We are a small firm that builds machines to order for single shops and cafés. Several customers now want a four-wheeled sidewalk delivery robot, driven by a remote operator, that also advertises the shop.

1. Carry 15 kg in at least 30 litres. Spills must stay in the load space, which must be washable.
2. Drive at 6 km/h, climb 12% ramps loaded, cross 40 mm kerb edges and turn round on a 1.2 m pavement.
3. Run six hours at 80 W average. The system is 36 V, because our chargers give 42 V.
4. Weigh 35 kg empty, so that two people can lift it.
5. Pass a 750 mm gate and fit an 800 mm van bay. A removable marker must show at least 1.3 m above the ground.
6. On a stop command or lost power, stop from full speed within 1 m on the level and hold on a 12% ramp, loaded. One person must still be able to push it clear on the level with 150 N.
7. The load space locks and unlocks remotely, and unlocks by key when power is lost. It resists a 400 N pull at its edge.
8. Work outdoors from -10 to 35 °C in sun, rain and wheel spray. It is never hosed.
9. Show the operator the front, both sides and the rear, and sense obstacles 250 mm high ahead.
10. Show at least 400 x 250 mm of poster on each side, changed without tools. Hold 210 x 99 mm leaflets. The front should read as a friendly face that lights up.
11. Battery and fuses are reached from above. Tyres are changed without disturbing the drive.
12. Build 40 a year at a works cost below €6,500 each, with at most €12,000 for all tooling.
13. We have a general workshop with machine tools, welding and assembly benches. Regular suppliers do castings, mouldings, sheet metal, printing, rubber, coatings and electronics.

## Design

**What the pavement asks of the wheels**

The parts add up to about 40 kg, so I size everything for 55 kg loaded, or 540 N. A 12% ramp pulls back with 64 N. On 255 mm tyres that is 64 x 0.1275 / 4 = 2.0 N m a wheel. A 40 mm edge is harder. With half the weight on one axle, each wheel lifts 135 N over a 93 mm lever, which is 12.5 N m for a moment.

**Turning on 1.2 m**

A steered front axle loses. With a 382 mm wheelbase and 35° of lock, the robot sweeps a circle of about 1.9 m. Driving the two sides against each other turns it on the spot within 0.91 m across the tyres, with no steering linkage.

The price is scrub. At a friction of 0.8, the tyres resist with up to 0.8 x 540 N x 0.191 m = 82 N m. Shared over four wheels at half the 586 mm track, that is 9 N m each. Scrub and kerbs therefore size the motors, not ramps.

A rocking axle would keep all four wheels down on rough ground. It adds a pivot, mass and cost, and takes height from the low power compartment. I keep the axles rigid and accept that a wheel can lift.

**Motor, brake and rim in one hub**

Geared motors inside the body would take the space of the battery and drives. I use outer-rotor hub motors with bought stators and magnet rings: 5 N m rated, and 15 N m at the drive's 20 A (0.75 N m per A). At 125 rpm they give 6 km/h.

Three needs settle the brake. Holding on the ramp takes 2.0 N m a wheel. Stopping within 1 m takes at least 2.4 N m, before any delay. Pushing a dead robot with 150 N allows about 4.4 N m after rolling drag. A spring-applied 4 N m brake fits between them and closes whenever the contactor opens.

To hold that brake I make my own shell, cover and axle. The shell is turned from 6061, so bead seat, magnet seat and bearing seat come from one chucking. The air gap is only 0.5 mm. The rim's outer flange is a separate ring on eight screws. Tube and tyre come off with the motor shut.

The axle is 42CrMo4, 16 mm at the clamp, with an 8.5 mm bore for the 6 mm motor cable. A 400 N kerb blow acts 50 mm outside the clamp and skidding adds 14 N m. Together they make 34 N m / 326 mm³ = 104 MPa at the flat. The flat also takes the motor's reaction: 15 N m over 50 x 9.3 mm gives about 21 MPa at its edges. Ball bearings 6202 and 6203 stand either side of the tyre's middle and share the load.

**A low power floor under a wet load**

The heavy parts lie low. A 2.5 mm folded tray, 150 mm above the ground, carries battery, drives and fuses in a compartment 90 mm high. A channel across each axle line ties the two axle clamps together. Above it stand 20 x 20 mm profile posts and rails, sawn to length, with 1.2 mm panels. A welded frame would also work, but it needs a fixture and straightening.

The load sits in one formed ABS tub. Its inside averages 389 x 333 mm, less the flutes, and is about 295 mm deep: 37 litres. It lifts out for washing. Under it a gasketed hatch closes the compartment, and four spacers lead the load to the tray.

**A face for the tooling budget**

An injection mould for a face 490 mm wide would use up the €12,000 alone. I vacuum form face, lid skin, tub and wheel discs over raised tools, all with 3° of draft. Shapes too sharp for forming, such as the visor rim, brow crest and lamp pods, are printed in nylon and bonded on. Flat metal parts are laser cut and bent, with no dies.

ASA stands up to sun but grows with heat. The face's M4 screws therefore pass through 5.5 mm holes under large washers. The poster sheet has 2.3 mm of play; 473 mm of it grows about 1.6 mm more than the panel over 50 K.

**A lid that stays down, then opens itself**

The lid weighs on its hinges with 11 N m. A gas strut pushes 113 N on a 68 mm arm when shut, or 7.7 N m. So the lid rests shut, and with no leaflets on it, it rises by itself from about 20°. A strut half as strong again would lift it as soon as it unlocked.

The seal needs about 90 N, half of it at the latch. The claw's ramp draws the lid down 5.5 mm over 26°, which takes 0.55 N m, or about 0.8 with friction. The bought latch gives 1 N m. The striker pulls within about 1 mm of the claw's pivot and the latch's worm gear holds the rest, so the lid stays locked without power. A key lock releases it by Bowden cable.

A 400 N pull at the lid's edge becomes nearly 500 N at the claw with the seal's push. A steel bracket leads it to the front rail, past the thin bulkhead.

**Power, stopping and leads**

The pack holds 36 V x 14.5 Ah = 522 Wh. Computer, modem, sensors, lamps, fan, contactor and released brakes take 47 W, which leaves 33 W for driving, eyes, speaker and converter losses.

Stop button, watchdog and a self-holding relay lie in series with the contactor's coil. Releasing the button restarts nothing.

Each motor cable leaves through its axle to a sealed plug under the tray. The plug is wired on last, since it can't pass the bearing. Slit grommets take the looms with their plugs on. Leads to the face are 150 mm longer than their run, so that it can be lifted off and unplugged.

**Building and servicing it**

The tray is filled first, while it is open. Posts, deck, top frame, bulkhead and rear panel follow, then hatch, collar and tub. The face and the lid are built on the bench and fitted whole. Side panels, wheels, pole and leaflet tray come last.

For service, the tub lifts out and twelve screws free the hatch. The poster frames pull off spring clips by hand.

**Check against the brief**

1. Volume: met, 37 litres against 30. Spills: met up to the finger holes, about 250 mm deep. 15 kg: to be tested. The hatch is 2.5 mm thick. At 1.5 mm it would sag about 3 mm at rest, with leads 4 mm below it, and a hard bump could close that gap, crush a lead and short it. At 2.5 mm it sags 3 x (1.5 / 2.5)³ = 0.65 mm, for 0.4 kg more, and closing the gap takes about six times the load at rest. Its sheet is 398 mm long, so that it measures 408 mm over the tabs and passes the collar's 412 mm opening; 4 mm more would jam.
2. Speed, ramp and turning: met, at 6 km/h, 2.0 of 5 N m, and 0.91 m with 9 of the 15 N m peak. Kerb edge: to be tested, 12.5 of 15 N m if taken squarely. Aslant, one wheel can bear half the weight and need nearly 25 N m less the others' push: that sum must come before release, and may call for a rocking axle.
3. Six hours: to be tested. 522 / 80 = 6.5 h holds for a new pack; once age or frost takes over 8%, it misses, so a larger one is needed. Charging: met, 10 x 4.2 = 42 V.
4. Mass: missed, about 40.4 kg against 35. The four braked wheels are some 16 kg of it. For two people to lift it, 5.4 kg must come out before release. Wheel shells, tray and lid weigh only about 10 kg together and can't give up half of that, while lighter motors would cost torque at the kerb: where the rest comes from is open, and until it is found three people must lift. The model still has the full mass.
5. Size: met, 676 mm over the valves against 750, and 699 mm long against 800. The pole's tip is at 1.45 m against 1.3, and its socket unscrews.
6. Holding: met, 16 N m against 8.2. Stopping: to be tested, 0.61 m plus the switching delay. Pushing: to be tested, about 136 N at nominal brake torque, which the supplier must keep below 4.4 N m.
7. Remote locking and key release: met, with 0.8 of 1 N m; the lid is then lifted by hand. The 400 N pull: to be tested through latch, striker and hinges.
8. Weather: to be tested. The body is meant to shed splashes, isn't watertight, and drains at the tray's corners and the chin. Heat in the closed compartment at 35 °C and the pack's output at -10 °C have still to be worked out.
9. Four cameras face front, sides and rear. Obstacles: met on the level, as the lidar scans below 221 mm, under the 250 asked. Blind spots: to be drawn from the lenses' angles and tested.
10. Posters: met, 467 x 293 mm visible against 400 x 250. Pulling the frames off by hand: to be tested. Leaflets fit, but their last 14 mm lie outside the hood, in the rain: it must reach that much further. The eyes and mouth light up.
11. Service: met. A 362 x 328 mm opening bares battery and fuses, and eight screws free a tyre.
12. Cost: not costed. Quotes must show whether €6,500 each and €12,000 of tooling hold. Formed shells, laser-cut sheet, sawn profile and rigid axles serve it.

design.py (build123d, millimetres) builds the pieces and their assembly, and ends with product, the parts list, where each made piece names the folder of its shop programs. Its other words: bodies: what moves as one, the first standing still; joins: how the copies of a body hold; joints: a tree, each at 0 in the pose drawn; after: joints that move first; holds_by: the pair that keeps a setting, or hand, or load; stops: copies that meet at the end of a range; loops: pins that close a linkage; rolls: how it runs on the floor; cables: drawn only; order: each copy with the way it comes from, and how far; show: about six seconds of the product at work; along: threaded on before the wire is fixed; carries: the load of its use; yearly: how many are made in a year; spec: the ratings, loads, sizes and flows of such a product; drives: what moves each axis; tools: tool points with their payload. Part 1 of 4:

FILE: design.py
"""Four-wheeled sidewalk delivery robot with hub motors. x forward, y to its left, z up."""

import functools
import math

from build123d import *


# ================================================================ sizes
TYRE_D, TYRE_W = 255, 64
AXLE_Z = TYRE_D / 2
WHEELBASE, TRACK, REAR_AXLE_X = 382, 586, -195
AXLE_X = {-1: REAR_AXLE_X, 1: REAR_AXLE_X + WHEELBASE}
HALF_W, REAR_X, FRONT_X = 245, -268, 243  # outer faces of the side panels, rear panel and bulkhead
FLOOR_Z, TOP_Z = 150, 543  # underside of the tray, top of the collar
SHEET, TRAY_SHEET = 1.2, 2.5
EDGE_BREAK = 0.3  # round the side and rear panels, on both faces
DRAFT = 3  # of the formed shells
BOND = 0.1  # adhesive between a formed shell and what is bonded to it
CLEAR = {2: 2.4, 2.5: 2.9, 3: 3.4, 4: 4.5, 5: 5.5, 6: 6.6, 8: 9}
PITCH = {2: 0.4, 2.5: 0.45, 3: 0.5, 4: 0.7, 5: 0.8, 6: 1, 8: 1.25, 12: 1.5, 16: 1, 22: 1}
CLINCH_HOLE, STANDOFF_HOLE, GLAND_HOLE, LOOM_HOLE = 5.4, 4.2, 12.3, 32
MOTOR_CABLE, MOTOR_CABLE_BEND, LOOM, LOOM_R = 6, 19, (4.5, 4, 3.5, 3.5, 3, 3, 3), 9  # the seven cables of a loom lie on a circle

# Face
FACE_WALL, FACE_RIM_X = 2.8, FRONT_X + 1  # sponge fills the seam between the rim and the panels
FACE_SCREW_HOLE, FACE_WASHER, FACE_SEAL = 5.5, 1, 1.5  # the holes leave room for forming and heat
RIM_BAND, RIM_STEP = 3, 12  # the side wall keeps its full width over the band, then steps in to the chin
# Plan sections from the top down: z, x at the middle, x at the corner, side wall set in by, corner radius, blend
FACE_ROWS = [
    (546, 321, 277, 0, 13, 0),
    (511, 353, 312, 0, 14, 4),  # brow
    (455, 353, 312, 0, 14, 6),  # camera band
    (433, 356, 324, 0, 18, 7),  # shoulder
    (355, 356, 325, 0, 20, 50),  # cheek
    (285, 350, 315, 0, 22, 1.8), (282, 347.5, 312.5, 0, 22, 1.8),  # seam
    (274, 346, 311, 0, 22, 4),
    (224, 335, 293, 5, 20, 4), (215, 339, 298, 0, 18, 4),  # chin and ledge
    (199, 335, 294, 0, 16, 5), (189, 319, 280, 0, 14, 5),  # lamp recess
    (147, 299, 270, 0, 12, 0),
]
FACE_EDGE = 6
VISOR_X, VISOR_RIM, VISOR_WALL, VISOR_PLATE = 368, 8, 5, 2
VISOR_HALF = [(186, 428, 14), (191, 345, 90), (160, 290, 40), (42, 298, 30), (0, 366, 3)]  # y, z, corner radius
VISOR_PEGS = [(y, 420) for y in (-150, 150)]
VISOR_BOND, VISOR_PLAY = 0.8, 0.6  # elastic polyurethane adhesive under housing and plate, and room round the plate to grow in the sun
VISOR_PIP, VISOR_PIP_Y, VISOR_WALL_PIPS, VISOR_LEDGE_PIPS = 2, 100, (297, 425), (304.5, 417.5)  # they set the adhesive's thickness
EYE_Y, EYE_Z, EYE_RING, EYE_GAP, PUPIL_R = 92, 366, (36, 46), 7, 21
STRIPES, STRIPE_PITCH, STRIPE_W = 7, 5.7, 3
EYE_BOARD_D, EYE_POSTS, EYE_POST_H, BOARD = 96, [(28, 0), (-14, 24), (-14, -24)], 15, 1.6
EYE_PLUG = 38  # outward from the eye's centre
MOUTH_HALF_W, MOUTH_Z, MOUTH_LENS = 47, (227, 251, 257), (36, 13)  # bottom, middle of the top, corners
MOUTH_LENS_Z, MOUTH_PROUD = 239, 2.4
CAMERA_Z, FRONT_BEZEL, FRONT_WINDOW, BEZEL_X = 483, (94, 34), (74, 18), 350
SIDE_CAMERA, SIDE_BEZEL, SIDE_WINDOW_D = (282, 489), 33, 18
BEZEL_DEPTH, BEZEL_WING, BEZEL_LAP = 14, 4, (2.5, 7)
CAMERA_PITCH, FRONT_CAMERA_PITCH, FRONT_CAMERA_X, WINDOW = 24, 28, 338, 1.5
WINDOW_PEG, WINDOW_PEG_PITCH = 3, 46
GRILLE, SLOTS, SLOT_PITCH, SLOT = (281, 398), 8, 8.5, (48, 4)
INLET, INLET_SLOTS, INLET_SLOT = (272, 260), 4, 24  # low in the left wall
FAN_PITCH, VENT_DEPTH, FILTER, INLET_MAT = 32, 12, 1, (26, 44)
SLAT, SLAT_RISE, LOUVRE_WALL, INLET_DEPTH, INLET_LEAN = 1.2, 6, 2.5, 9, 6
CHARGE_AT, KEY_AT, SOCKET_D, SOCKET_FLATS = (272, 336), (271, 295), 16, 14
LAMP, LAMP_Z, LAMP_PITCH = (76, 25, 9), 175, 24
CORNER_LAMP, CORNER_LAMP_TURN, MIDDLE_LAMP_X = (306, 194), 19, 334
POD_WINDOW = (32, 10)  # in the floor of a corner lamp's pod, where the face comes up to the lamp's back
LEAD_HOLE = 8
LIDAR_AT, LIDAR_BLOCK, LIDAR_TOP, LIDAR_BASE = (354, -103), (22, 46, 29), 209, (38, 20)
LIDAR_SCREWS, LIDAR_LEAD_Z = [(-14, -14), (14, 14)], 193
CREST = (15, 511, 531, 355)  # half width, foot, ridge, front
POLE_AT, POLE_SEAT_Z, POLE_D = (327, -146), 540, 6
POLE_LENGTH = 900
POLE_SOCKET = (13, 22, 16)  # diameter, height, depth of the bore
POLE_FLATS = (11, 10)  # across, length
POLE_TAIL, POLE_RELIEF = (6, 14), (4.5, 2)  # diameter and length of its thread, and of the thread's relief
POLE_HOLE, POLE_SEAT_BORE, POLE_GROOVE = 14, 13.2, (10, -6, 2.6)  # the groove's root, start and width
POLE_BACKING_Z, POLE_BACKING, POLE_LUG, POLE_LOW_SCREW = 504, (15, 18), 6, 446  # top of the arm, its width and its height at the tip

# Lid
LID_Z, LID_TOP, LID_REAR_X, LID_HALF_W, LID_WALL = 547, 586, -291, 255, 2.6
LID_NOSE_X, LID_CORNER_X, LID_REAR_TIGHTER = 334, 281, 10  # the rear corners' radius is that much less
# Plan sections from the rim up: z, set in at the sides and rear, set in at the front, corner radius, blend
LID_ROWS = [(LID_Z, 0, 0, 30, 0), (567, 1.1, 1.1, 30, 7), (581, 17, 24, 26, 11), (LID_TOP, 62, 76, 26, 24), (LID_TOP, 90, 105, 26, 0)]
LID_PLATE_Z, LID_SHEET, LID_PLATE_GAP, CORE_LAP = 548.5, 1.5, 1.2, 15
SIDE_RIB, SIDE_RIB_X, FRONT_RIB = (56, 20), (-280, 276), (30, 18)  # width and height of the channels
# The pin lies under the skirt's rear edge, so the gap to the rear panel doesn't close as the lid opens
HINGE, HINGE_Y, HINGE_W, HINGE_PITCH, HINGE_LEAF, HINGE_REACH = (LID_REAR_X, 542), 200, 60, 36, 2.5, 28
LID_OPEN, LATCH_OPEN = 95, 55
STRIKER, STRIKER_D, STRIKER_SPAN, STRIKER_R, STRIKER_TOP = (282, 515), 5, 28, 8, 558
STRIKER_RIM, STRIKER_RIM_Z, STRIKER_GASKET, STRIKER_RUN_IN = 7, 544.5, 6, 26
CLAW_PIVOT, LATCH_W, LATCH_SHEET, LATCH_SCREWS = (283, 494), 16, 2, [(272, 464), (304, 464)]
CLAW_RAMP = [(42, 10.5), (32, 5.5), (20, 2), (6, 0)]  # degrees before the claw is shut, lift of the lid that it takes there
LID_SWITCH_Y, LID_SWITCH_EAR = 33, 2
LID_MAGNET, LID_MAGNET_Y = (15, 3), LID_SWITCH_Y + 8  # over the reed's end, which it closes while the unlatched lid still rests on its seal
# Shut, the 90 N strut (113 N compressed, arm 68) lifts with 7.7 N m against 11 N m of weight, so the lid rests on its seal; from about 20 degrees it opens by itself
STRUT_Y, STRUT_TOP_X, STRUT_FOOT_X, STRUT_EYE, STRUT_RISE, STRUT_TUBE = 208, -189, 60, 10, 17, 210
STRUT_SHEET, STRUT_PIN_HOLE, STRUT_PITCH, PILLAR, PILLAR_TAP = 2.5, 6.2, 30, (40, 10), 14
STRUT_SLOT = (-245, -135, 188, 220)  # from x, to x, from y, to y
LID_LEAD, LID_LEAD_HOLE = (-234, 195), 12  # the satellite antenna's cable leaves the lid over that slot
LEAFLET_X, LEAFLET, LEAFLET_SLANT, LEAFLET_SCOOP, LEAFLET_HOOD = 0, (232, 128, 60), 50, 20, 198
LEAFLET_SHEET, HOOD_SHEET = 2, 1.5  # stiff enough to be tumbled, which rounds the edges that fingers meet

# Frame, panels and bay
PROFILE = 20  # 20 x 20 with 6 mm slots
POST_Y = HALF_W - SHEET - PROFILE / 2
POST_X = (REAR_X + SHEET + PROFILE / 2, FRONT_X - SHEET - PROFILE / 2)
DECK_RISE, DECK_FLANGE, DECK_END_FLANGE, DECK_SCREW_Z = 90, 32, 24, 262
FLOOR_TOP, RAIL_Z = FLOOR_Z + TRAY_SHEET, TOP_Z - SHEET - PROFILE / 2
DECK_Z, DECK_TOP = FLOOR_TOP + DECK_RISE, FLOOR_TOP + DECK_RISE + SHEET
POST_LENGTH, SIDE_RAIL_LENGTH, CROSS_RAIL_LENGTH = RAIL_Z - PROFILE / 2 - FLOOR_TOP, POST_X[1] - POST_X[0] - PROFILE, 2 * POST_Y - PROFILE
PORT_D, PORT_TAP = 4.2, 14
TRAY_FLANGE, SKIRT_Z, SKIRT_HALF = 40, 127, 140
PANEL_SCREW_Z, RAIL_SCREW_X, RAIL_SCREW_Y, TRAY_SCREW_X = (180, 340, 495), (-95, 70), (-50, 50), (-175, 175)
POSTER_FRAME, POSTER_BAR, POSTER_SHEET = (507, 333), (20, 6), 0.5
POSTER_CLIP, POSTER_CLIP_L, POSTER_CLIP_SHEET = 12, 20, 0.2
POSTER_BARB, POSTER_CREST = 0.6, (2.9, 3.3)  # the barb's height, and its crest's two edges from the panel
POSTER_PLAY = 1.5  # room for the dark sheet to grow in the sun
BAY_X, BAY_HALF_W, BAY_R = (-205, 207), 178, 34
TUB_WALL, TUB_PLAY, TUB_LAP, TUB_RIM_Z, TUB_BLEND, TUB_LIP = 2.2, 1.5, 7, 544.5, 8, 2
FLUTE, SIDE_FLUTES, END_FLUTES = (16, 12, 8), (-130, -45, 45, 130), (-95, 95)  # crest, flank, depth; places along the walls
FINGER_HOLE, FINGER_PITCH, FINGER_Z = 25, 36, 515
HATCH_SHEET, HATCH_LAP, HATCH_GASKET, HATCH_TAB, SEAL = 2.5, (18, 12), (3, 2), (70, 34), (10, 8)  # the gasket free and squeezed
BATTERY, BATTERY_PAD, PAD_SHEET, STRAP_SHEET, STRAP_Y, STRAP_W = (110, 270, 72), 4, 6, 2, 120.5, 26

# Wheel, along its axis from the middle of the tyre outward
SEAT_D, FLANGE_D, RIM_HALF, FLANGE = 165, 178, 22, 3  # bead seat of a 6.5 inch rim
RING_BORE, RING_PLAY, RING_SHEET, RING_SCREWS = 140, 0.4, 4, 8
MAGNET_D, MAGNET_HALF, MAGNET_THICK, AIR_D, MAGNETS, TEETH = 147, 13, 1.5, 137, 30, 27
OUTER_BEARING, INNER_BEARING, SHAFT_SEAL = (15, 35, 11), (17, 40, 12), (17, 30, 7)  # 6202, 6203, DIN 3760
SEAT_FIT, JOURNAL_FIT, STATOR_FIT = 0.02, -0.012, 0.03  # the turning outer rings are tight (N7), the standing inner rings slide on (g6); the stator's hub is tight
END_FLOAT, MAGNET_BOND = 0.2, 0.1  # play: behind the outer bearing, so that the pair isn't jammed; for the magnet ring's adhesive
END_WALL, RELIEF_D, BOSS_D, BOSS_Z, COVER_BOSS_D, COVER_BOSS_Z = (23, 26), 28, 46, 37.5, 52, -42
SPIGOT, O_GROOVE = (139, 146.9, 6), (144.6, -20, 2)  # bore, outside, length; root, start, width
COVER_PCD, COVER_SCREWS, COVER_TAP, COVER_DRILL = 156, 6, 12, 15
VALVE_R, VALVE_HOLE, VALVE_NOTCH = 79.5, 8.1, (6, 9)  # the notch's width and floor
HALL_PITCH, HALL, HALL_BOARD = 40, (1.6, 4, 4), (50, 68, 45)  # three teeth apart: 240 electrical degrees; a sensor; the board's radii and half angle
BRAKE_D, BRAKE_Z, BRAKE_HUB, BRAKE_PCD, BRAKE_LEAD_R = 84, (6, 22), (70, 18), 60, 39  # the hub's flange: diameter, underside
BRAKE_GAP = 1.2  # from the standing magnet to the turning hub and the tips of its screws
WHEEL_PLUG, WHEEL_PLUG_Y, WHEEL_SOCKET_PITCH, GLAND_Y = (20, 32, 8), 76, 18, 15  # diameter, length, thread; where it meets its socket, so far from the axle that the lead can bow as it is pulled
AXLE_D, AXLE_END, AXLE_FLAT, FLAT_END, AXLE_BORE = 16, -98, 6.5, -46, 8.5
COLLAR_D, COLLAR_END, STATOR_BORE, KEY, KEY_Z, WIRE_SLOT = 22, -4, 20, (6, 16, 3.5), 7, (8, -24, -4.5)
WIRE_EXIT_Z, BUSH_LENGTH = -9, 12
DISC_D, DISC_WALL, DISC_NOTCH, DISC_PAD = 174, 1.8, 12, 2
DISC_FOOT, DISC_TOP = RIM_HALF + RING_SHEET + 0.3, BOSS_Z + DISC_PAD + DISC_WALL
TREAD_PITCHES, TREAD_DEPTH = 13, 2.5
SADDLE, SADDLE_Y, SADDLE_GAP = (60, 64), 211, 0.5
CLAMP_Y, CLAMP_PITCH, CAP = 220, (35, 30), (55, 50, 8)
SADDLE_H = FLOOR_Z - AXLE_Z + AXLE_FLAT - SADDLE_GAP
SADDLE_BOLTS, CLAMP_TAP, CLAMP_DRILL = [(x, y) for x in (-24, 24) for y in (187, 212)], 21, 25
CROSSMEMBER = (70, 20, 2, 442)


# ================================================================ modelling helpers
def slope(degrees):
    return math.tan(math.radians(degrees))


def facing(origin, normal, x_dir=None):
    """A place whose z points along normal."""
    return Plane(origin=origin, x_dir=x_dir, z_dir=normal).location


def rounded_polygon(corners):
    """A flat face from (u, v) or (u, v, corner radius)."""
    face = Face(Wire.make_polygon([c[:2] for c in corners]))
    for u, v, r in (c for c in corners if len(c) > 2):
        face = face.fillet_2d(r, [face.vertices().sort_by_distance((u, v, 0))[0]])
    return face if face.normal_at().Z > 0 else -face


def turned(corners):
    """Revolves an outline of (radius, z) about z."""
    return Solid.revolve(Plane.XZ * rounded_polygon(corners), 360, Axis.Z)


def prism(face, plane, length):
    return Solid.extrude(plane * face, plane.z_dir * length)


def slab(x, y, z):
    """A box between two values on each axis."""
    (x0, x1), (y0, y1), (z0, z1) = sorted(x), sorted(y), sorted(z)
    return Solid.make_box(x1 - x0, y1 - y0, z1 - z0, Plane((x0, y0, z0)))


def rod(d, start, way, length):
    return Solid.make_cylinder(d / 2, length, Plane(start, z_dir=way))


def oblong(u, v, w, h, r):
    return rounded_polygon([(u + a * w / 2, v + b * h / 2, r) for a, b in ((-1, -1), (1, -1), (1, 1), (-1, 1))])


def holes(d, places, reach=10):
    """Through holes in the piece being built, reach to each side of the places."""
    with Locations(*places):
        Hole(d / 2, reach)


def tapped(d, thread, drilled):
    """The room of a blind tapped hole, down from z = 0."""
    core = (d - PITCH[d]) / 2 if d != 8 else 3.4
    return turned([(0, 0), (d / 2, 0), (d / 2, -thread), (core, -thread), (core, -drilled), (0, -drilled - core / slope(70))])


def flange(a, b, up, t, length, angle=90, r=None, outline=None):
    """A bend and its leg. a to b is where the bend starts on the outside of the sheet, up the side that it folds to; the leg leaves to the right of a to b, seen from up."""
    a, b, up, r = Vector(a), Vector(b), Vector(up), r or t
    along = (b - a).normalized()
    axis = Axis(a + up * (t + r), along * -1)
    bend = Solid.revolve(Face(Wire.make_polygon([a, b, b + up * t, a + up * t])), angle, axis)
    span = (b - a).length
    leg = outline or rounded_polygon([(0, 0), (span, 0), (span, length, 3), (0, length, 3)])
    return bend.fuse(prism(leg, Plane(a + up * t, along, up * -1), t).rotate(axis, angle))


# ================================================================ skin
def blended(rows):
    """Splits a profile into straight runs and the curves that round its creases: lists of (row, direction)."""
    mix = lambda p, q, f: [a + (b - a) * f for a, b in zip(p, q)]
    way = lambda p, q: [b - a for a, b in zip(p, q)]
    runs, start = [], rows[0]
    for before, here, after in zip(rows, rows[1:], rows[2:]):
        enter, leave = (mix(here, other, here[-1] / math.dist(here[:2], other[:2])) for other in (before, after))
        runs.append([(start, way(before, here)), (enter, way(before, here))])
        runs.append([(enter, way(before, here)), (mix(here, mix(enter, leave, 0.5), 0.5), way(enter, leave)), (leave, way(here, after))])
        start = leave
    return runs + [[(start, way(*rows[-2:])), (rows[-1], way(*rows[-2:]))]]


def skinned(runs):
    """One solid through runs of sections, each run starting where the last one ends."""
    walls = [face for run in runs for face in Shell.make_loft(run).faces()]
    return Solid(Shell([Face(runs[0][0]), *walls, Face(runs[-1][-1])])).fix()


def bowed_front(nose_x, corner_x, wall_at, lean, r):
    """The left corner of a bowed front: its points on the side wall, at mid-corner and on the bow. wall_at(x) is the side wall's y."""
    sag, half = nose_x - corner_x, wall_at(corner_x)
    bow = (half * half + sag * sag) / (2 * sag)
    pole, way, out = Vector(nose_x - bow, 0), Vector(1, -lean).normalized(), Vector(lean, 1).normalized()
    start = Vector(0, wall_at(0)) - out * r
    along = (pole - start).dot(way)
    centre = start + way * (along + math.sqrt((bow - r) ** 2 - (pole - start).length ** 2 + along ** 2))
    ahead = (centre - pole).normalized()
    return centre + out * r, centre + (out + ahead).normalized() * r, centre + ahead * r


def flipped(point):
    return Vector(point.X, -point.Y, point.Z)


def side_wall(x):
    return HALF_W - slope(DRAFT) * (x - FRONT_X)


def face_section(row, way, wall):
    """One plan section of the face, or of the surface that lies wall under it."""
    z, nose_x, corner_x, inset, r, _ = row
    normals = [Vector(rate, -way[0]).normalized() for rate in (way[1], way[2], -way[3])]
    rise = -wall * (normals[0].X + normals[1].X) / 2
    nose_in, corner_in, side_in = ((wall + n.X * rise) / n.Y for n in normals)
    nose_x, corner_x = nose_x - nose_in, corner_x - corner_in + 0.3 * wall
    rim, step_x, back_x = lambda x: side_wall(x) - wall, FRONT_X + RIM_BAND, FRONT_X - 12
    chin = lambda x: side_wall(x) - inset - side_in
    a, b, c = bowed_front(nose_x, corner_x, chin, slope(DRAFT), r - wall)
    side = Vector(back_x, rim(back_x)), Vector(step_x, rim(step_x)), Vector(step_x + RIM_STEP, chin(step_x + RIM_STEP))
    p0, p1, p2, a, b, c, nose = (Vector(p.X, p.Y, z + rise) for p in (*side, a, b, c, Vector(nose_x, 0)))
    line, arc, f = Edge.make_line, Edge.make_three_point_arc, flipped
    return Wire([line(f(p0), p0), line(p0, p1), line(p1, p2), line(p2, a), arc(a, b, c), arc(c, nose, f(c)), arc(f(c), f(b), f(a)), line(f(a), f(p2)), line(f(p2), f(p1)), line(f(p1), f(p0))])


@functools.cache
def face_loft(wall=0.0):
    """The face's front and sides as a solid, running on past its top, bottom and back."""
    return skinned([[face_section(row, way, wall) for row, way in run] for run in blended(FACE_ROWS)])


def face_end(top, wall=0.0):
    """The plane of the face's top or bottom wall, facing out."""
    way = 1 if top else -1
    return Plane((FRONT_X, 0, TOP_Z if top else FLOOR_Z), (0, 1, 0), (slope(DRAFT), 0, way)).offset(-wall)


@functools.cache
def face_body(wall=0.0, back_x=FACE_RIM_X):
    """The face as a solid, closed by its drafted top and bottom with rounded edges."""
    body = face_loft(wall).split(Plane.YZ.offset(back_x))
    for plane in (face_end(True, wall), face_end(False, wall)):
        body = body.split(plane, Keep.BOTTOM)
        cap = body.faces().filter_by(plane).sort_by_distance(plane.origin)[0]
        body = body.fillet(FACE_EDGE - wall, [e for e in cap.edges() if e.center().X > back_x + 0.1])
    return body


def lid_section(z, inset, front_inset, r):
    half, back = LID_HALF_W - inset, LID_REAR_X + inset
    a, b, c = bowed_front(LID_NOSE_X - front_inset, LID_CORNER_X - front_inset * 0.72, lambda x: half, 0, r)
    rear_r = r - LID_REAR_TIGHTER
    bulge = rear_r * (1 - math.sqrt(0.5))
    corner = Vector(back, half - rear_r), Vector(back + bulge, half - bulge), Vector(back + rear_r, half)
    p0, p1, p2, a, b, c, nose = (Vector(p.X, p.Y, z) for p in (*corner, a, b, c, Vector(LID_NOSE_X - front_inset, 0)))
    line, arc, f = Edge.make_line, Edge.make_three_point_arc, flipped
    return Wire([line(f(p0), p0), arc(p0, p1, p2), line(p2, a), arc(a, b, c), arc(c, nose, f(c)), arc(f(c), f(b), f(a)), line(f(a), f(p2)), arc(f(p2), f(p1), f(p0))])


@functools.cache
def lid_body(wall=0.0, below=0.0):
    """The lid as a solid, or the room that lies wall under its skin; its skirt runs on by below."""
    def section(row, way):
        (z, inset, front_inset, r, _), normal = row, Vector(way[0], way[1]).normalized()
        if z == LID_Z:
            shift = wall - below * way[1] / way[0]
            return lid_section(z - below, shift, shift, r - shift)
        return lid_section(z - wall * normal.Y, inset + wall * normal.X, front_inset + wall * normal.X, r - wall * normal.X)
    return skinned([[section(*each) for each in run] for run in blended(LID_ROWS)[:-1]])


def visor_outline(inset=0.0):
    face = rounded_polygon(VISOR_HALF + [(-y, z, r) for y, z, r in VISOR_HALF[-2::-1]])
    return Face(face.outer_wire().offset_2d(-inset)) if inset else face


def on_side(side, x, z):
    """A place on the face's left (1) or right (-1) wall: z out of the wall, x forward."""
    return facing((x, side * side_wall(x), z), (slope(DRAFT), side, 0), (1, -side * slope(DRAFT), 0))


def fitted(solid):
    """What is left of a solid outside the face and its adhesive."""
    return max(solid.cut(face_loft(-BOND)).solids(), key=lambda s: s.volume)


# ================================================================ where the fixings lie: each place has z out of the face that the head bears on
X, Y, Z = Vector(1, 0, 0), Vector(0, 1, 0), Vector(0, 0, 1)
SIDES = (-1, 1)  # right, left
INNER_W, INNER_REAR, INNER_FRONT = HALF_W - SHEET, REAR_X + SHEET, FRONT_X - SHEET
COLLAR_Z, LID_PLATE_TOP, RIB_FLOOR = TOP_Z - SHEET, LID_PLATE_Z + LID_SHEET, LID_PLATE_Z + 2 * LID_SHEET


def grid(at, u_pitch, v_pitch):
    return [at * Pos(a * u_pitch / 2, b * v_pitch / 2) for a in (-1, 1) for b in (-1, 1)]


def pair(at, pitch):
    return [at * Pos(a * pitch / 2, 0) for a in (-1, 1)]


def sunk(places, depth):
    return [p * Pos(0, 0, -depth) for p in places]


def behind(places, depth):
    """The places on the far side of a sheet, facing the other way."""
    return [p * Pos(0, 0, -depth) * Rot(180, 0, 0) for p in places]


def on_floor(x, y, turn=0):
    return Pos(x, y, FLOOR_TOP) * Rot(0, 0, turn)


def on_bulkhead(y, z):
    return facing((FRONT_X, y, z), X, Y)


def on_rear(y, z):
    return facing((REAR_X, y, z), -X, Y)


# x of each place runs along the slot that its nut sits in
SIDE_POST_SCREWS = {s: [facing((x, s * HALF_W, z), Y * s, Z) for x in POST_X for z in PANEL_SCREW_Z] for s in SIDES}
SIDE_RAIL_SCREWS = {s: [facing((x, s * HALF_W, RAIL_Z), Y * s, X) for x in RAIL_SCREW_X] for s in SIDES}
SIDE_TRAY_SCREWS = {s: [facing((x, s * HALF_W, PANEL_SCREW_Z[0] - 4), Y * s, X) for x in TRAY_SCREW_X] for s in SIDES}
REAR_POST_SCREWS = [facing((REAR_X, s * POST_Y, z), -X, Z) for s in SIDES for z in PANEL_SCREW_Z]
FRONT_POST_SCREWS = [facing((FRONT_X, s * POST_Y, z), X, Z) for s in SIDES for z in (PANEL_SCREW_Z[0] + 25, *PANEL_SCREW_Z[1:])]
FRAME_SCREWS = {s: [facing((x, s * HALF_W, TOP_Z - POSTER_FRAME[1] + POSTER_BAR[0] / 2), Y * s, X) for x in RAIL_SCREW_X] for s in SIDES}
FRONT_RAIL_SCREW, LID_SWITCH_AT = (on_bulkhead(y, RAIL_Z) for y in RAIL_SCREW_Y)
POLE_BACKING_SCREWS = [on_bulkhead(POLE_AT[1], z) * Pos(0, 0, POLE_LUG) for z in (POLE_LOW_SCREW, RAIL_Z)]
COLLAR_SIDE_SCREWS = [facing((x, s * POST_Y, TOP_Z), Z, X) for s in SIDES for x in (-90, 175)]
COLLAR_END_SCREWS = [facing((x, s * 150, TOP_Z), Z, Y) for x in POST_X for s in SIDES]
DECK_HALF_W = POST_Y - PROFILE / 2
DECK_SCREWS = [facing((x, s * (DECK_HALF_W - SHEET), DECK_SCREW_Z), Y * -s, Z) for s in SIDES for x in POST_X]
POST_FEET = [facing((x, s * POST_Y, FLOOR_Z), -Z, X) for s in SIDES for x in POST_X]
HINGE_BODY_SCREWS = [p for s in SIDES for p in pair(on_rear(s * HINGE_Y, RAIL_Z) * Pos(0, 0, HINGE_LEAF), HINGE_PITCH)]
HINGE_LID_SCREWS = [p for s in SIDES for p in pair(facing((HINGE[0] + HINGE_REACH, s * HINGE_Y, LID_PLATE_Z - HINGE_LEAF), -Z, Y), HINGE_PITCH)]
BAY, BAY_MID, HATCH_Z = (BAY_X[1] - BAY_X[0], 2 * BAY_HALF_W), sum(BAY_X) / 2, DECK_TOP + HATCH_GASKET[1]
HATCH, HATCH_TOP = (BAY[0] - 14, BAY[1] - 4), HATCH_Z + HATCH_SHEET  # the tabs' bends add twice the sheet at each end, and must pass the collar
DECK_OPENING = (BAY_MID, 0, *(size - 2 * lap for size, lap in zip(HATCH, HATCH_LAP)), 10)
HATCH_END_SCREWS = [p for span in (110, 320) for p in grid(Pos(BAY_MID, 0, HATCH_TOP), HATCH[0] - 14, span)]
HATCH_SIDE_SCREWS = grid(Pos(BAY_MID, 0, HATCH_TOP), 130, HATCH[1] - HATCH_LAP[1])  # into four spacers, which lead the cargo's weight down to the tray
HATCH_SCREWS, SPACERS_AT = HATCH_END_SCREWS + HATCH_SIDE_SCREWS, sunk(HATCH_SIDE_SCREWS, HATCH_TOP - FLOOR_TOP)
FACE_TOP_SCREWS = [face_end(True).location * Pos(y, -18) for y in (-165, -85, 85, 165)]
FACE_BOTTOM_SCREWS = [face_end(False).location * Pos(y, 18) for y in (-130, 0, 130)]
CORNERS = [(1, -1), (1, 1), (-1, 1), (-1, -1)]  # front right, front left, rear left, rear right
SADDLE_SCREWS = [Pos(AXLE_X[a] + x, s * y, FLOOR_TOP + CROSSMEMBER[2]) for a, s in CORNERS for x, y in SADDLE_BOLTS]
CAPS = [facing((AXLE_X[a], s * CLAMP_Y, AXLE_Z - AXLE_FLAT), -Z, X) for a, s in CORNERS]
GLANDS = [Pos(AXLE_X[a], s * GLAND_Y, FLOOR_TOP + CROSSMEMBER[2]) for a, s in CORNERS]
WHEEL_SOCKETS_AT = [facing((AXLE_X[a], s * WHEEL_PLUG_Y, AXLE_Z), Y * s, Z) for a, s in CORNERS]
WHEEL_SOCKET_SCREWS = [p for a, s in CORNERS for p in pair(Pos(AXLE_X[a], s * (WHEEL_PLUG_Y - WHEEL_PLUG[1] / 2), FLOOR_TOP + CROSSMEMBER[2]), WHEEL_SOCKET_PITCH)]
LOOM_Z, LOOM_Y = 216, 110
FRONT_GROMMETS = [facing((INNER_FRONT, s * LOOM_Y, LOOM_Z), X, Y) for s in SIDES]
REAR_GROMMET = Pos(-238, -60, DECK_Z)
LOOM_WAYS = [Rot(0, 0, 360 * k / len(LOOM)) * Pos(LOOM_R, 0) for k in range(len(LOOM))]
LANE_Y, LANE_Z = 190, 214  # where the rear loom (left) and the release cable (right) run past the battery
RELEASE_AT = on_rear(-150, LANE_Z)

# Bought units: length and width of the foot, pitches of its screws (0: one row), thickness of the foot
DRIVE, CONTACTOR, FUSE, CONVERTER, BUS_BLOCK = (86, 150, 72, 136, 4), (68, 40, 56, 0, 4), (84, 24, 72, 0, 4), (86, 58, 74, 0, 4), (76, 30, 64, 0, 4)
AUX_FUSES, AUX_FUSES_AT = (60, 28, 48, 0, 4), on_floor(-95, -112, 90)
COMPUTER, MODEM, GNSS, REAR_LAMP = (120, 90, 108, 78, 4), (104, 60, 92, 0, 4), (64, 38, 52, 0, 4), (100, 28, 86, 0, 4)
DRIVES_AT = [on_floor(108, 0), on_floor(-108, 0, 180)]
# Every screw of the units on the floor lies under the deck's opening
CONTACTOR_AT, FUSE_AT, BUS_BLOCK_AT = on_floor(99, -118, 90), on_floor(-128, -119, 90), on_floor(135, -118, 90)
CONVERTERS_AT = [on_floor(116, 121, 90), on_floor(-116, 121, 90)]  # 12 V, 5 V
COMPUTER_AT, MODEM_AT, CONTROLLER_AT = on_bulkhead(95, 390), on_bulkhead(30, 285), on_bulkhead(-112, 380)
GNSS_AT = facing((-246, 110, LID_PLATE_TOP), Z, Y)  # on the lid's plate, with only the plastic skin above it
REAR_LAMPS_AT, STOP_AT, REAR_CAMERA_AT = [on_rear(s * 150, 290) for s in SIDES], on_rear(-110, 470), facing((REAR_X, 0, CAMERA_Z), -X, Z)
CONTROLLER, STANDOFF = (150, 90), 10
CONTROLLER_HOLES = [(u, s * v) for u, v in ((-70, 40), (0, 24), (70, 40)) for s in SIDES]
# Keyed plugs of the controller board, in two rows
PLUG_ROWS = {-35: ("supply", "stop", "coil", "front drive", "rear drive", "rear right lamp", "rear left lamp", "mouth"),
             35: ("right lamp", "middle lamp", "left lamp", "right eye", "left eye", "fan", "computer", "lid switch", "latch")}
PLUGS = {name: (14 * (k - (len(row) - 1) / 2), v) for v, row in PLUG_ROWS.items() for k, name in enumerate(row)}
CONTROLLER_FEET = [CONTROLLER_AT * Pos(u, v, -SHEET) for u, v in CONTROLLER_HOLES]
STRAP_FOOT = BATTERY[0] / 2 + 14
STRAP_SCREWS = [p for s in SIDES for p in pair(on_floor(0, s * STRAP_Y) * Pos(0, 0, STRAP_SHEET), 2 * STRAP_FOOT)]
*LATCH_BRACKET_SCREWS, LATCH_RAIL_SCREW = [on_bulkhead(-28, z) * Pos(0, 0, LATCH_SHEET) for z in (440, 486, RAIL_Z)]
LATCH_SIDE_SCREWS = [facing((x, -LATCH_W / 2 - LATCH_SHEET, z), -Y, X) for x, z in LATCH_SCREWS]
STRUT_INNER = STRUT_Y - STRUT_EYE / 2
STRUT_FOOT, STRUT_TOP = Vector(STRUT_FOOT_X, STRUT_Y, DECK_TOP + STRUT_RISE), Vector(STRUT_TOP_X, STRUT_Y, LID_PLATE_Z - STRUT_RISE)
STRUT_BRACKETS = [Pos(STRUT_FOOT_X, STRUT_INNER, DECK_TOP), Pos(STRUT_TOP_X, STRUT_INNER, LID_PLATE_Z) * Rot(0, 180, 0)]
STRUT_BRACKET_HOLES = pair(Pos(0, 11, STRUT_SHEET), STRUT_PITCH)
PILLAR_AT = on_floor(STRUT_FOOT_X, STRUT_INNER + STRUT_BRACKET_HOLES[0].position.Y)
PILLAR_SCREWS = behind(pair(PILLAR_AT, STRUT_PITCH), TRAY_SHEET)
SIDE_CAMERAS_AT = [on_side(s, *SIDE_CAMERA) for s in SIDES]
VENTS_AT = [on_side(s, *GRILLE) * Pos(0, 0, -FACE_WALL - BOND) * Rot(180, 0, 90 - 90 * s) for s in SIDES]  # y up, z into the face
INLET_AT = on_side(1, *INLET) * Pos(0, 0, -FACE_WALL - 1) * Rot(180 - INLET_LEAN, 0, 0)
INLET_FILTER_AT = INLET_AT * Pos(0, -INLET_SLOTS * SLOT_PITCH / 2 + 1, SLAT_RISE + 0.6)  # its lower edge
EYES_AT = [facing((VISOR_X - VISOR_PLATE, s * EYE_Y, EYE_Z), X, Y * s) for s in SIDES]
LAMPS_AT = {s: Pos(CORNER_LAMP[0], s * CORNER_LAMP[1], LAMP_Z) * Rot(0, 0, s * CORNER_LAMP_TURN) * facing((0, 0, 0), X, Y) for s in SIDES}
LAMPS_AT[0] = facing((MIDDLE_LAMP_X, 0, LAMP_Z), X, Y)
LAMP_LEADS = [(round(p.position.Y), LAMP_Z) for p in sunk(LAMPS_AT.values(), LAMP[2])]


def feet(at, unit):
    """The screw places of a bought unit."""
    top = at * Pos(0, 0, unit[4])
    return grid(top, *unit[2:4]) if unit[3] else pair(top, unit[2])


FLOOR_UNIT_SCREWS = [p for at, unit in [*((a, DRIVE) for a in DRIVES_AT), (CONTACTOR_AT, CONTACTOR), (FUSE_AT, FUSE), (AUX_FUSES_AT, AUX_FUSES), (BUS_BLOCK_AT, BUS_BLOCK), *((a, CONVERTER) for a in CONVERTERS_AT)] for p in feet(at, unit)]
FRONT_UNIT_SCREWS = feet(COMPUTER_AT, COMPUTER) + feet(MODEM_AT, MODEM)
REAR_LAMP_SCREWS = [p for at in REAR_LAMPS_AT for p in feet(at, REAR_LAMP)]
# Round holes in the front of the face: y, z, diameter
FACE_HOLES = [*((y, z, LEAD_HOLE) for y, z in LAMP_LEADS + VISOR_PEGS), *((s * EYE_Y, EYE_Z, EYE_BOARD_D + 3) for s in SIDES),
              (0, MOUTH_LENS_Z, 10), (LIDAR_AT[1], LIDAR_LEAD_Z, LEAD_HOLE)]
FRONT_OPENING = (0, CAMERA_Z, FRONT_BEZEL[0] + 1, FRONT_BEZEL[1] + 1, 3.5)  # centre, width, height, corner radius
SIDE_OPENING = (*SIDE_CAMERA, SIDE_BEZEL + 1, SIDE_BEZEL + 1, 2)
SOCKET_OPENING = (SOCKET_D + 0.4, SOCKET_FLATS + 0.4, 5)  # its flats keep the switch and the socket from turning
STRUT_OPENING = (sum(STRUT_SLOT[:2]) / 2, sum(STRUT_SLOT[2:]) / 2, STRUT_SLOT[1] - STRUT_SLOT[0], STRUT_SLOT[3] - STRUT_SLOT[2], 4)
STRIKER_OPENING = (STRIKER[0] - 10, 0, 42, STRIKER_SPAN + 20, 5)
TUB_FLANGE = (BAY_MID, 0, *(size + 2 * TUB_LAP for size in BAY), 12)
# Grilles in the side walls: side, x, length of the slots, their heights
GRILLES = [(s, x, length, [z + (k - (n - 1) / 2) * SLOT_PITCH for k in range(n)]) for s, (x, z), length, n in ((-1, GRILLE, SLOT[0], SLOTS), (1, GRILLE, SLOT[0], SLOTS), (1, INLET, INLET_SLOT, INLET_SLOTS))]


# ================================================================ chassis
def make_base_tray():
    """Floor with four stiffening flanges between the posts; its corners carry the posts, and their bend reliefs stay open as drains"""
    t, gap = TRAY_SHEET, 4
    x0, x1, half = POST_X[0] + PROFILE / 2 + gap, POST_X[1] - PROFILE / 2 - gap, POST_Y - PROFILE / 2 - gap
    rear, front, side, leg = INNER_REAR + 2 * t, INNER_FRONT - 2 * t, INNER_W - 2 * t, TRAY_FLANGE - 2 * t
    with BuildPart() as tray:
        with BuildSketch(Plane.XY.offset(FLOOR_Z)):
            add(oblong((INNER_REAR + INNER_FRONT) / 2, 0, INNER_FRONT - INNER_REAR, 2 * INNER_W, 1))
            for s in SIDES:
                with Locations(((x0 + x1) / 2, s * INNER_W)):
                    Rectangle(x1 - x0, 4 * t, mode=Mode.SUBTRACT)
                with Locations(*((x, s * INNER_W) for x in (x0 - t / 2, x1 + t / 2))):
                    SlotOverall(22, t, rotation=90, mode=Mode.SUBTRACT)
            for x in (INNER_REAR, INNER_FRONT):
                with Locations((x, 0)):
                    Rectangle(4 * t, 2 * half, mode=Mode.SUBTRACT)
                with Locations(*((x, s * (half + t / 2)) for s in SIDES)):
                    SlotOverall(22, t, mode=Mode.SUBTRACT)
        extrude(amount=t)
        for a, b in (((x0, -side), (x1, -side)), ((front, -half), (front, half)), ((x1, side), (x0, side)), ((rear, half), (rear, -half))):
            add(flange((*a, FLOOR_Z), (*b, FLOOR_Z), Z, t, leg))
        holes(CLEAR[5], POST_FEET)
        holes(CLEAR[4], PILLAR_SCREWS + WHEEL_SOCKET_SCREWS + SPACERS_AT)
        holes(CLEAR[6], SADDLE_SCREWS)
        holes(GLAND_HOLE, GLANDS)
        holes(CLINCH_HOLE, FLOOR_UNIT_SCREWS + STRAP_SCREWS + SIDE_TRAY_SCREWS[-1] + SIDE_TRAY_SCREWS[1])
    return tray.part


def channel_section():
    w, h, wall, _ = CROSSMEMBER
    return [(-w / 2, 0), (w / 2, 0), (w / 2, h), (w / 2 - wall, h), (w / 2 - wall, wall), (wall - w / 2, wall), (wall - w / 2, h), (-w / 2, h)]


# Diameter and place; the member's x runs across the robot
CROSSMEMBER_HOLES = [(d, Pos(s * y, x, CROSSMEMBER[2])) for s in SIDES for d, x, y in
                     (*((CLEAR[6], *bolt) for bolt in SADDLE_BOLTS), (GLAND_HOLE, 0, GLAND_Y), *((CLEAR[4], t * WHEEL_SOCKET_PITCH / 2, WHEEL_PLUG_Y - WHEEL_PLUG[1] / 2) for t in SIDES))]


def make_crossmember():
    """Ties the two saddles of an axle line across the tray"""
    with BuildPart() as member:
        with BuildSketch(Plane.YZ):
            add(rounded_polygon(channel_section()))
        extrude(amount=CROSSMEMBER[3] / 2, both=True)
        for d, at in CROSSMEMBER_HOLES:
            holes(d, [at], 4)
    return member.part


SADDLE_MOUNTS = [(x, y - SADDLE_Y) for x, y in SADDLE_BOLTS]
SADDLE_CLAMPS = [(a * CLAMP_PITCH[0] / 2, CLAMP_Y - SADDLE_Y + b * CLAMP_PITCH[1] / 2) for a in (-1, 1) for b in (-1, 1)]
SADDLE_AXIS, SADDLE_BED, SADDLE_LEAD_IN = FLOOR_Z - AXLE_Z, AXLE_D, 0.8


def make_axle_saddle():
    """Lies groove up, as on the mill; the face at z = 0 goes against the tray"""
    with BuildPart() as saddle:
        Box(*SADDLE, SADDLE_H, align=(Align.CENTER, Align.CENTER, Align.MIN))
        with BuildSketch(Plane.XZ):
            with Locations((0, SADDLE_AXIS + 10)):
                SlotCenterToCenter(20, SADDLE_BED, rotation=90)
        extrude(amount=SADDLE[1], both=True, mode=Mode.SUBTRACT)
        chamfer(saddle.edges().filter_by(Axis.Y).group_by(Axis.Z)[-1].sort_by(Axis.X)[1:3], SADDLE_LEAD_IN)
        holes(6, SADDLE_MOUNTS, 2 * SADDLE_H)
        with Locations(*((x, y, SADDLE_H) for x, y in SADDLE_CLAMPS)):
            add(tapped(8, CLAMP_TAP, CLAMP_DRILL), mode=Mode.SUBTRACT)
    return saddle.part


def make_axle_cap():
    """Bears on the axle's flat and takes the motor's reaction"""
    with BuildPart() as cap:
        with BuildSketch():
            RectangleRounded(*CAP[:2], 10)
            with GridLocations(CLAMP_PITCH[0], CLAMP_PITCH[1], 2, 2):
                Circle(CLEAR[8] / 2, mode=Mode.SUBTRACT)
        extrude(amount=CAP[2])
    return cap.part


def profile_section():
    """Outline of the 20 x 20 profile with four 6 mm slots."""
    side = [(10, -9.2), (10, -3.1), (8.2, -3.1), (8.2, -5.5), (6.6, -5.5), (3.9, -2.8), (3.9, 2.8), (6.6, 5.5), (8.2, 5.5), (8.2, 3.1), (10, 3.1), (10, 9.2)]
    return [turn(u, v) for turn in (lambda u, v: (u, v), lambda u, v: (-v, u), lambda u, v: (-u, -v), lambda u, v: (v, -u)) for u, v in side]


def profile_bar(length):
    with BuildPart() as bar:
        with BuildSketch():
            Polygon(*profile_section(), align=None)
            Circle(PORT_D / 2, mode=Mode.SUBTRACT)
        extrude(amount=length)
        holes(5, [(0, 0, 0), (0, 0, length)], PORT_TAP)
    return bar.part


def make_post():
    return profile_bar(POST_LENGTH)


def make_side_rail():
    return profile_bar(SIDE_RAIL_LENGTH)


def make_cross_rail():
    return profile_bar(CROSS_RAIL_LENGTH)


def make_side_panel():
    """In the x-z plane of the robot; both sides take the same blank."""
    with BuildPart() as panel:
        with BuildSketch(Plane.XZ):
            add(rounded_polygon([(REAR_X, FLOOR_Z, 1), (-SKIRT_HALF - 10, FLOOR_Z, 8), (-SKIRT_HALF, SKIRT_Z, 8), (SKIRT_HALF, SKIRT_Z, 8),
                                 (SKIRT_HALF + 10, FLOOR_Z, 8), (FRONT_X, FLOOR_Z, 1), (FRONT_X, TOP_Z, 1), (REAR_X, TOP_Z, 1)]))
        extrude(amount=SHEET)
        holes(CLEAR[4], sunk(SIDE_POST_SCREWS[1] + SIDE_RAIL_SCREWS[1] + SIDE_TRAY_SCREWS[1], HALF_W))
        holes(CLINCH_HOLE, sunk(FRAME_SCREWS[1], HALF_W))
    return panel.part


def make_rear_panel():
    """Carries the rear camera, lamps, stop button and release lock"""
    with BuildPart() as panel:
        with BuildSketch(Plane.YZ.offset(REAR_X)):
            add(oblong(0, (FLOOR_Z + TOP_Z) / 2, 2 * INNER_W, TOP_Z - FLOOR_Z, 1))
            add([oblong(0, CAMERA_Z, *SIDE_OPENING[2:]), oblong(RELEASE_AT.position.Y, RELEASE_AT.position.Z, *SOCKET_OPENING)], mode=Mode.SUBTRACT)
        extrude(amount=SHEET)
        holes(CLEAR[4], REAR_POST_SCREWS + HINGE_BODY_SCREWS)
        holes(CLINCH_HOLE, REAR_LAMP_SCREWS)
        holes(LEAD_HOLE, REAR_LAMPS_AT)
        holes(22.3, [STOP_AT])  # IEC 60947 panel hole
    return panel.part


def make_bulkhead():
    """Closes the bay at the front and carries the boards; its flanges lie against the face's drafted top and bottom"""
    rise = FACE_WALL / math.cos(math.radians(DRAFT)) + 2 * SHEET / math.cos(math.radians(DRAFT)) + SHEET * slope(DRAFT)
    top, bottom = TOP_Z - rise, FLOOR_Z + rise
    with BuildPart() as bulkhead:
        with BuildSketch(Plane.YZ.offset(INNER_FRONT)):
            add(oblong(0, (top + bottom) / 2, 2 * INNER_W, top - bottom, 1))
        extrude(amount=SHEET)
        for y0, y1, z in ((-65, -185, top), (185, 65, top), (-150, 150, bottom)):
            add(flange((INNER_FRONT, y0, z), (INNER_FRONT, y1, z), X, SHEET, 24, 90 + DRAFT))
        holes(CLEAR[4], [*FRONT_POST_SCREWS, FRONT_RAIL_SCREW, LID_SWITCH_AT, LATCH_RAIL_SCREW, *sunk(POLE_BACKING_SCREWS[1:], POLE_LUG)], 4)
        holes(CLINCH_HOLE, FACE_TOP_SCREWS + FACE_BOTTOM_SCREWS + FRONT_UNIT_SCREWS + LATCH_BRACKET_SCREWS + sunk(POLE_BACKING_SCREWS[:1], POLE_LUG), 7)
        holes(STANDOFF_HOLE, CONTROLLER_FEET)
        holes(LOOM_HOLE, FRONT_GROMMETS, 3)
    return bulkhead.part


def make_deck():
    """Floor of the bay, folded up on all four sides and hung between the posts"""
    x0, x1, half = INNER_REAR + 2 * SHEET + 0.5, INNER_FRONT - 2 * SHEET - 0.5, DECK_HALF_W - 2 * SHEET
    with BuildPart() as deck:
        with BuildSketch(Plane.XY.offset(DECK_Z)):
            with Locations(((x0 + x1) / 2, 0)):
                Rectangle(x1 - x0, 2 * half)
            add(oblong(*DECK_OPENING), mode=Mode.SUBTRACT)
        extrude(amount=SHEET)
        for a, b, y in ((x0, x1, -half), (x1, x0, half)):
            add(flange((a, y, DECK_Z), (b, y, DECK_Z), Z, SHEET, DECK_FLANGE - 2 * SHEET))
        for x, y in ((x1, half - 3), (x0, 3 - half)):
            add(flange((x, -y, DECK_Z), (x, y, DECK_Z), Z, SHEET, DECK_END_FLANGE - 2 * SHEET))
        holes(CLEAR[4], DECK_SCREWS + HATCH_SIDE_SCREWS + [STRUT_BRACKETS[0] * p for p in STRUT_BRACKET_HOLES], 6)
        holes(CLINCH_HOLE, HATCH_END_SCREWS, 6)
        holes(LOOM_HOLE, [REAR_GROMMET])
        holes(15, [facing((STRUT_FOOT_X, DECK_HALF_W, STRUT_FOOT.Z), Y)], 3)  # way in for the strut's pin
    return deck.part


def make_deck_hatch():
    """Carries the tub, and is lifted off the battery and the fuses by its two slotted tabs"""
    width, height = HATCH_TAB
    tab = rounded_polygon([(0, 0), (width, 0), (width, height, 8), (0, height, 8)]).cut(oblong(width / 2, height - 15, width - 20, 18, 6)).face()
    with BuildPart() as hatch:
        with BuildSketch(Plane.XY.offset(HATCH_Z)):
            add(oblong(BAY_MID, 0, *HATCH, 5))
        extrude(amount=HATCH_SHEET)
        for s in SIDES:
            x = BAY_MID + s * HATCH[0] / 2
            add(flange((x, -s * width / 2, HATCH_Z), (x, s * width / 2, HATCH_Z), Z, HATCH_SHEET, 0, outline=tab))
        holes(CLEAR[4], HATCH_SCREWS, 3)
    return hatch.part


def make_hatch_gasket():
    """EPDM sponge that keeps water on the deck out of the power compartment"""
    with BuildPart() as gasket:
        with BuildSketch():
            add(oblong(BAY_MID, 0, *HATCH, 5))
            add(oblong(*DECK_OPENING), mode=Mode.SUBTRACT)
        extrude(amount=HATCH_GASKET[0])
        holes(CLEAR[4], sunk(HATCH_SCREWS, HATCH_TOP))
    return gasket.part

def make_collar():
    """Rim of the bay, under the lid; it holds the tub's top"""
    with BuildPart() as collar:
        with BuildSketch(Plane.XY.offset(COLLAR_Z)):
            add(oblong((INNER_REAR + FRONT_X) / 2, 0, FRONT_X - INNER_REAR, 2 * INNER_W, 1))
            add(oblong(BAY_MID, 0, *BAY, 8), mode=Mode.SUBTRACT)
            add(oblong(*STRUT_OPENING), mode=Mode.SUBTRACT)
        extrude(amount=SHEET)
        holes(CLEAR[4], COLLAR_SIDE_SCREWS + COLLAR_END_SCREWS)
    return collar.part


def seal_outline(out, r):
    """One loop round the tub's flange and the strut's slot, so far outside them."""
    (rear, front), half = (x + s * (TUB_LAP + 2 + out) for s, x in zip(SIDES, BAY_X)), BAY_HALF_W + TUB_LAP + 2 + out
    start, end, inner, outer = (v + s * out for s, v in zip(SIDES * 2, STRUT_SLOT))
    return rounded_polygon([(front, -half, r), (front, half, r), (end, half, 4), (end, outer, r), (start, outer, r), (start, inner, r), (rear, inner, 4), (rear, -half, r)])


def make_lid_seal():
    """Soft EPDM sponge (5 kPa); the locked lid squeezes it from 8 to 5.5 with about 90 N"""
    with BuildPart() as seal:
        with BuildSketch():
            add(seal_outline(SEAL[0], SEAL[0] + 4))
            add(seal_outline(0, 4), mode=Mode.SUBTRACT)
        extrude(amount=SEAL[1])
    return seal.part


def striker_ring():
    x, y, length, width, r = STRIKER_OPENING
    return oblong(x, y, length + 2 * STRIKER_RIM - 1, width + 2 * STRIKER_RIM - 1, r + STRIKER_RIM).cut(oblong(*STRIKER_OPENING)).face()


def make_striker_rim():
    """Levels the face's drafted top round the striker's opening"""
    with BuildPart() as rim:
        add(prism(striker_ring(), Plane.XY.offset(STRIKER_RIM_Z), -10))
        split(bisect_by=face_end(True, -BOND))
    return rim.part


def make_striker_gasket():
    """The same sponge, squeezed from 6 to 4"""
    with BuildPart() as gasket:
        extrude(striker_ring(), STRIKER_GASKET, dir=Z)
    return gasket.part


def tub_section(z, inset, wall):
    """The tub in plan, set in from its widest: upright flutes stiffen the four walls."""
    crest, flank, depth = FLUTE
    crest += 2 * inset * math.tan(math.atan2(depth, flank) / 2)
    half, corners = [size / 2 - TUB_PLAY - inset for size in BAY], []
    for k in range(4):
        run, out = half[k % 2], half[1 - k % 2]
        side = [(-run, -out, BAY_R - inset)]
        for u in END_FLUTES if k % 2 else SIDE_FLUTES:
            side += [(u - crest / 2 - flank, -out, 8 - wall), (u - crest / 2, depth - out, 6 + wall), (u + crest / 2, depth - out, 6 + wall), (u + crest / 2 + flank, -out, 8 - wall)]
        corners += [(*tuple(Vector(u, v).rotate(Axis.Z, 90 * k))[:2], r) for u, v, r in side]
    return Pos(BAY_MID, 0, z) * rounded_polygon(corners).outer_wire()


@functools.cache
def tub_body(wall=0.0):
    """The tub as a solid up to its flange, or the room that lies wall inside it."""
    inset, r, lip_r, round_off = lambda z: wall + (TUB_RIM_Z - z) * slope(DRAFT), TUB_BLEND - wall, TUB_LIP + wall, 1 - math.sqrt(0.5)
    floor, rim = HATCH_TOP + wall, TUB_RIM_Z + wall
    foot = [(floor + r * up, inset(floor + r * up) + r * out) for up, out in ((0, 1), (round_off, round_off), (1, 0))]
    lip = [(rim - lip_r * down, inset(rim - lip_r * down) - lip_r * out) for down, out in ((1, 0), (round_off, round_off), (0, 1))]
    return skinned([[tub_section(z, each, wall) for z, each in run] for run in (foot, [foot[-1], lip[0]], lip)])


FINGER_HOLES = [p for s, x in zip(SIDES, BAY_X) for p in pair(facing((x - s * TUB_PLAY, 0, FINGER_Z), X * s, Y), FINGER_PITCH)]


def make_cargo_tub():
    """One liquid-tight, washable piece of 37 litres. It stands on the hatch, its flange laps over the collar, and it lifts out by its finger holes"""
    with BuildPart() as tub:
        add(tub_body())
        add(prism(oblong(*TUB_FLANGE), Plane.XY.offset(TUB_RIM_Z), TUB_WALL))
        add(tub_body(TUB_WALL), mode=Mode.SUBTRACT)
        holes(FINGER_HOLE, FINGER_HOLES, 8)
    return tub.part


def poster_section():
    """The frame's profile, from its outer edge inward and from the panel out: its two barbs snap over the clips, and its lip holds the poster."""
    (w, h), t = POSTER_BAR, 1.2
    barb = [*((t + POSTER_BARB, v) for v in POSTER_CREST), (t, POSTER_CREST[1] + POSTER_BARB), (t, h - t)]
    return [(0, 0), (t, 0), *barb, *((w - u, v) for u, v in barb[::-1]), (w - t, POSTER_SHEET), (w, POSTER_SHEET), (w, h - 0.8), (w - 0.8, h), (0.8, h), (0, h - 0.8)]


def poster_bar(length):
    with BuildPart() as bar:
        with BuildSketch(Plane.YZ):
            Polygon(*poster_section(), align=None)
        extrude(amount=length / 2, both=True)
        for s in SIDES:
            split(bisect_by=Plane((s * length / 2, 0, 0), z_dir=(-s, -1, 0)))
    return bar.part


def make_poster_rail():
    return poster_bar(POSTER_FRAME[0])


def make_poster_stile():
    return poster_bar(POSTER_FRAME[1])


def make_poster_sheet():
    """Lies between the clips, under the frame's lip."""
    with BuildPart() as sheet:
        with BuildSketch():
            RectangleRounded(*(size - POSTER_BAR[0] - POSTER_CLIP - POSTER_PLAY for size in POSTER_FRAME), 1)
        extrude(amount=POSTER_SHEET)
    return sheet.part


def make_battery_strap():
    """Hat section over the pack, with a lip over its end; its screws squeeze the pad below"""
    t, half, top, end = STRAP_SHEET, BATTERY[0] / 2 + 0.5, BATTERY[2] + BATTERY_PAD, STRAP_FOOT + 8
    with BuildPart() as strap:
        with BuildSketch(Plane.XZ):
            add(rounded_polygon([(-end, 0), (-half, 0, 2 * t), (-half, top, t), (half, top, t), (half, 0, 2 * t), (end, 0), (end, t),
                                 (half + t, t, t), (half + t, top + t, 2 * t), (-half - t, top + t, 2 * t), (-half - t, t, t), (-end, t)]))
        extrude(amount=STRAP_W / 2, both=True)
        add(flange((12 - half, STRAP_W / 2, top + t), (half - 12, STRAP_W / 2, top + t), -Z, t, 11))
        holes(CLEAR[4], pair(Pos(), 2 * STRAP_FOOT))
    return strap.part


def make_battery_pad():
    """Soft sponge, squeezed from 6 to 4 with about 170 N"""
    with BuildPart() as pad:
        with BuildSketch():
            RectangleRounded(BATTERY[0] - 6, BATTERY[1] - 6, 5)
        extrude(amount=PAD_SHEET)
    return pad.part


def make_latch_bracket():
    """Reaches up to the front rail, which takes the pull on the lid"""
    t, (low, high), (z0, z1) = LATCH_SHEET, (432, RAIL_Z + 6), (446, 500)
    y = -LATCH_W / 2 - 2 * t
    with BuildPart() as bracket:
        with BuildSketch(Plane.YZ.offset(FRONT_X)):
            add(rounded_polygon([(y, low, 3), (y, high, 3), (-38, high, 3), (-38, low, 3)]))
        extrude(amount=t)
        add(flange((FRONT_X, y, z0), (FRONT_X, y, z1), X, t, LATCH_SCREWS[1][0] - FRONT_X + 5))
        holes(CLEAR[4], [*LATCH_BRACKET_SCREWS, LATCH_RAIL_SCREW, *LATCH_SIDE_SCREWS], 3)
    return bracket.part


def make_strut_bracket():
    """One on the deck, one under the lid"""
    half, t = 23, STRUT_SHEET
    with BuildPart() as bracket:
        with BuildSketch():
            add(rounded_polygon([(-half, t), (half, t), (half, 17, 3), (-half, 17, 3)]))
        extrude(amount=t)
        ear = rounded_polygon([(0, 0), (2 * half, 0), (2 * half, 8), (half + 8, STRUT_RISE + 5, 5), (half - 8, STRUT_RISE + 5, 5), (0, 8)])
        add(flange((-half, t, 0), (half, t, 0), Z, t, 0, outline=ear))
        holes(CLEAR[4], STRUT_BRACKET_HOLES)
        holes(STRUT_PIN_HOLE, [facing((0, 0, STRUT_RISE), Y)], 3)
    return bracket.part


PILLAR_HOLES = [p for end in (facing((0, 0, 0), -Z, X), Pos(0, 0, DECK_RISE)) for p in pair(end, STRUT_PITCH)]


def make_strut_pillar():
    """Leads the strut's force past the thin deck into the tray"""
    with BuildPart() as pillar:
        Box(*PILLAR, DECK_RISE, align=(Align.CENTER, Align.CENTER, Align.MIN))
        with Locations(*PILLAR_HOLES):
            add(tapped(4, PILLAR_TAP, PILLAR_TAP + 3), mode=Mode.SUBTRACT)
    return pillar.part


# ================================================================ wheel
SHOULDER_Z = END_WALL[0] - END_FLOAT
JOURNALS = (OUTER_BEARING[0] + JOURNAL_FIT, STATOR_BORE + STATOR_FIT, INNER_BEARING[0] + JOURNAL_FIT)


def axle_outline():
    """(radius, z) from the outer end inward."""
    tip, (out, stator, seal, collar, clamp) = END_WALL[0] + OUTER_BEARING[2] - 0.5, (d / 2 for d in (*JOURNALS, COLLAR_D, AXLE_D))
    return [(out - 0.5, tip), (out, tip - 0.5), (out, SHOULDER_Z), (stator - 0.5, SHOULDER_Z), (stator, SHOULDER_Z - 0.5), (stator, COLLAR_END), (collar, COLLAR_END),
            (collar, -RIM_HALF), (seal, -RIM_HALF), (seal, COVER_BOSS_Z - 2), (clamp, COVER_BOSS_Z - 4), (clamp, AXLE_END + 1), (clamp - 1, AXLE_END)]
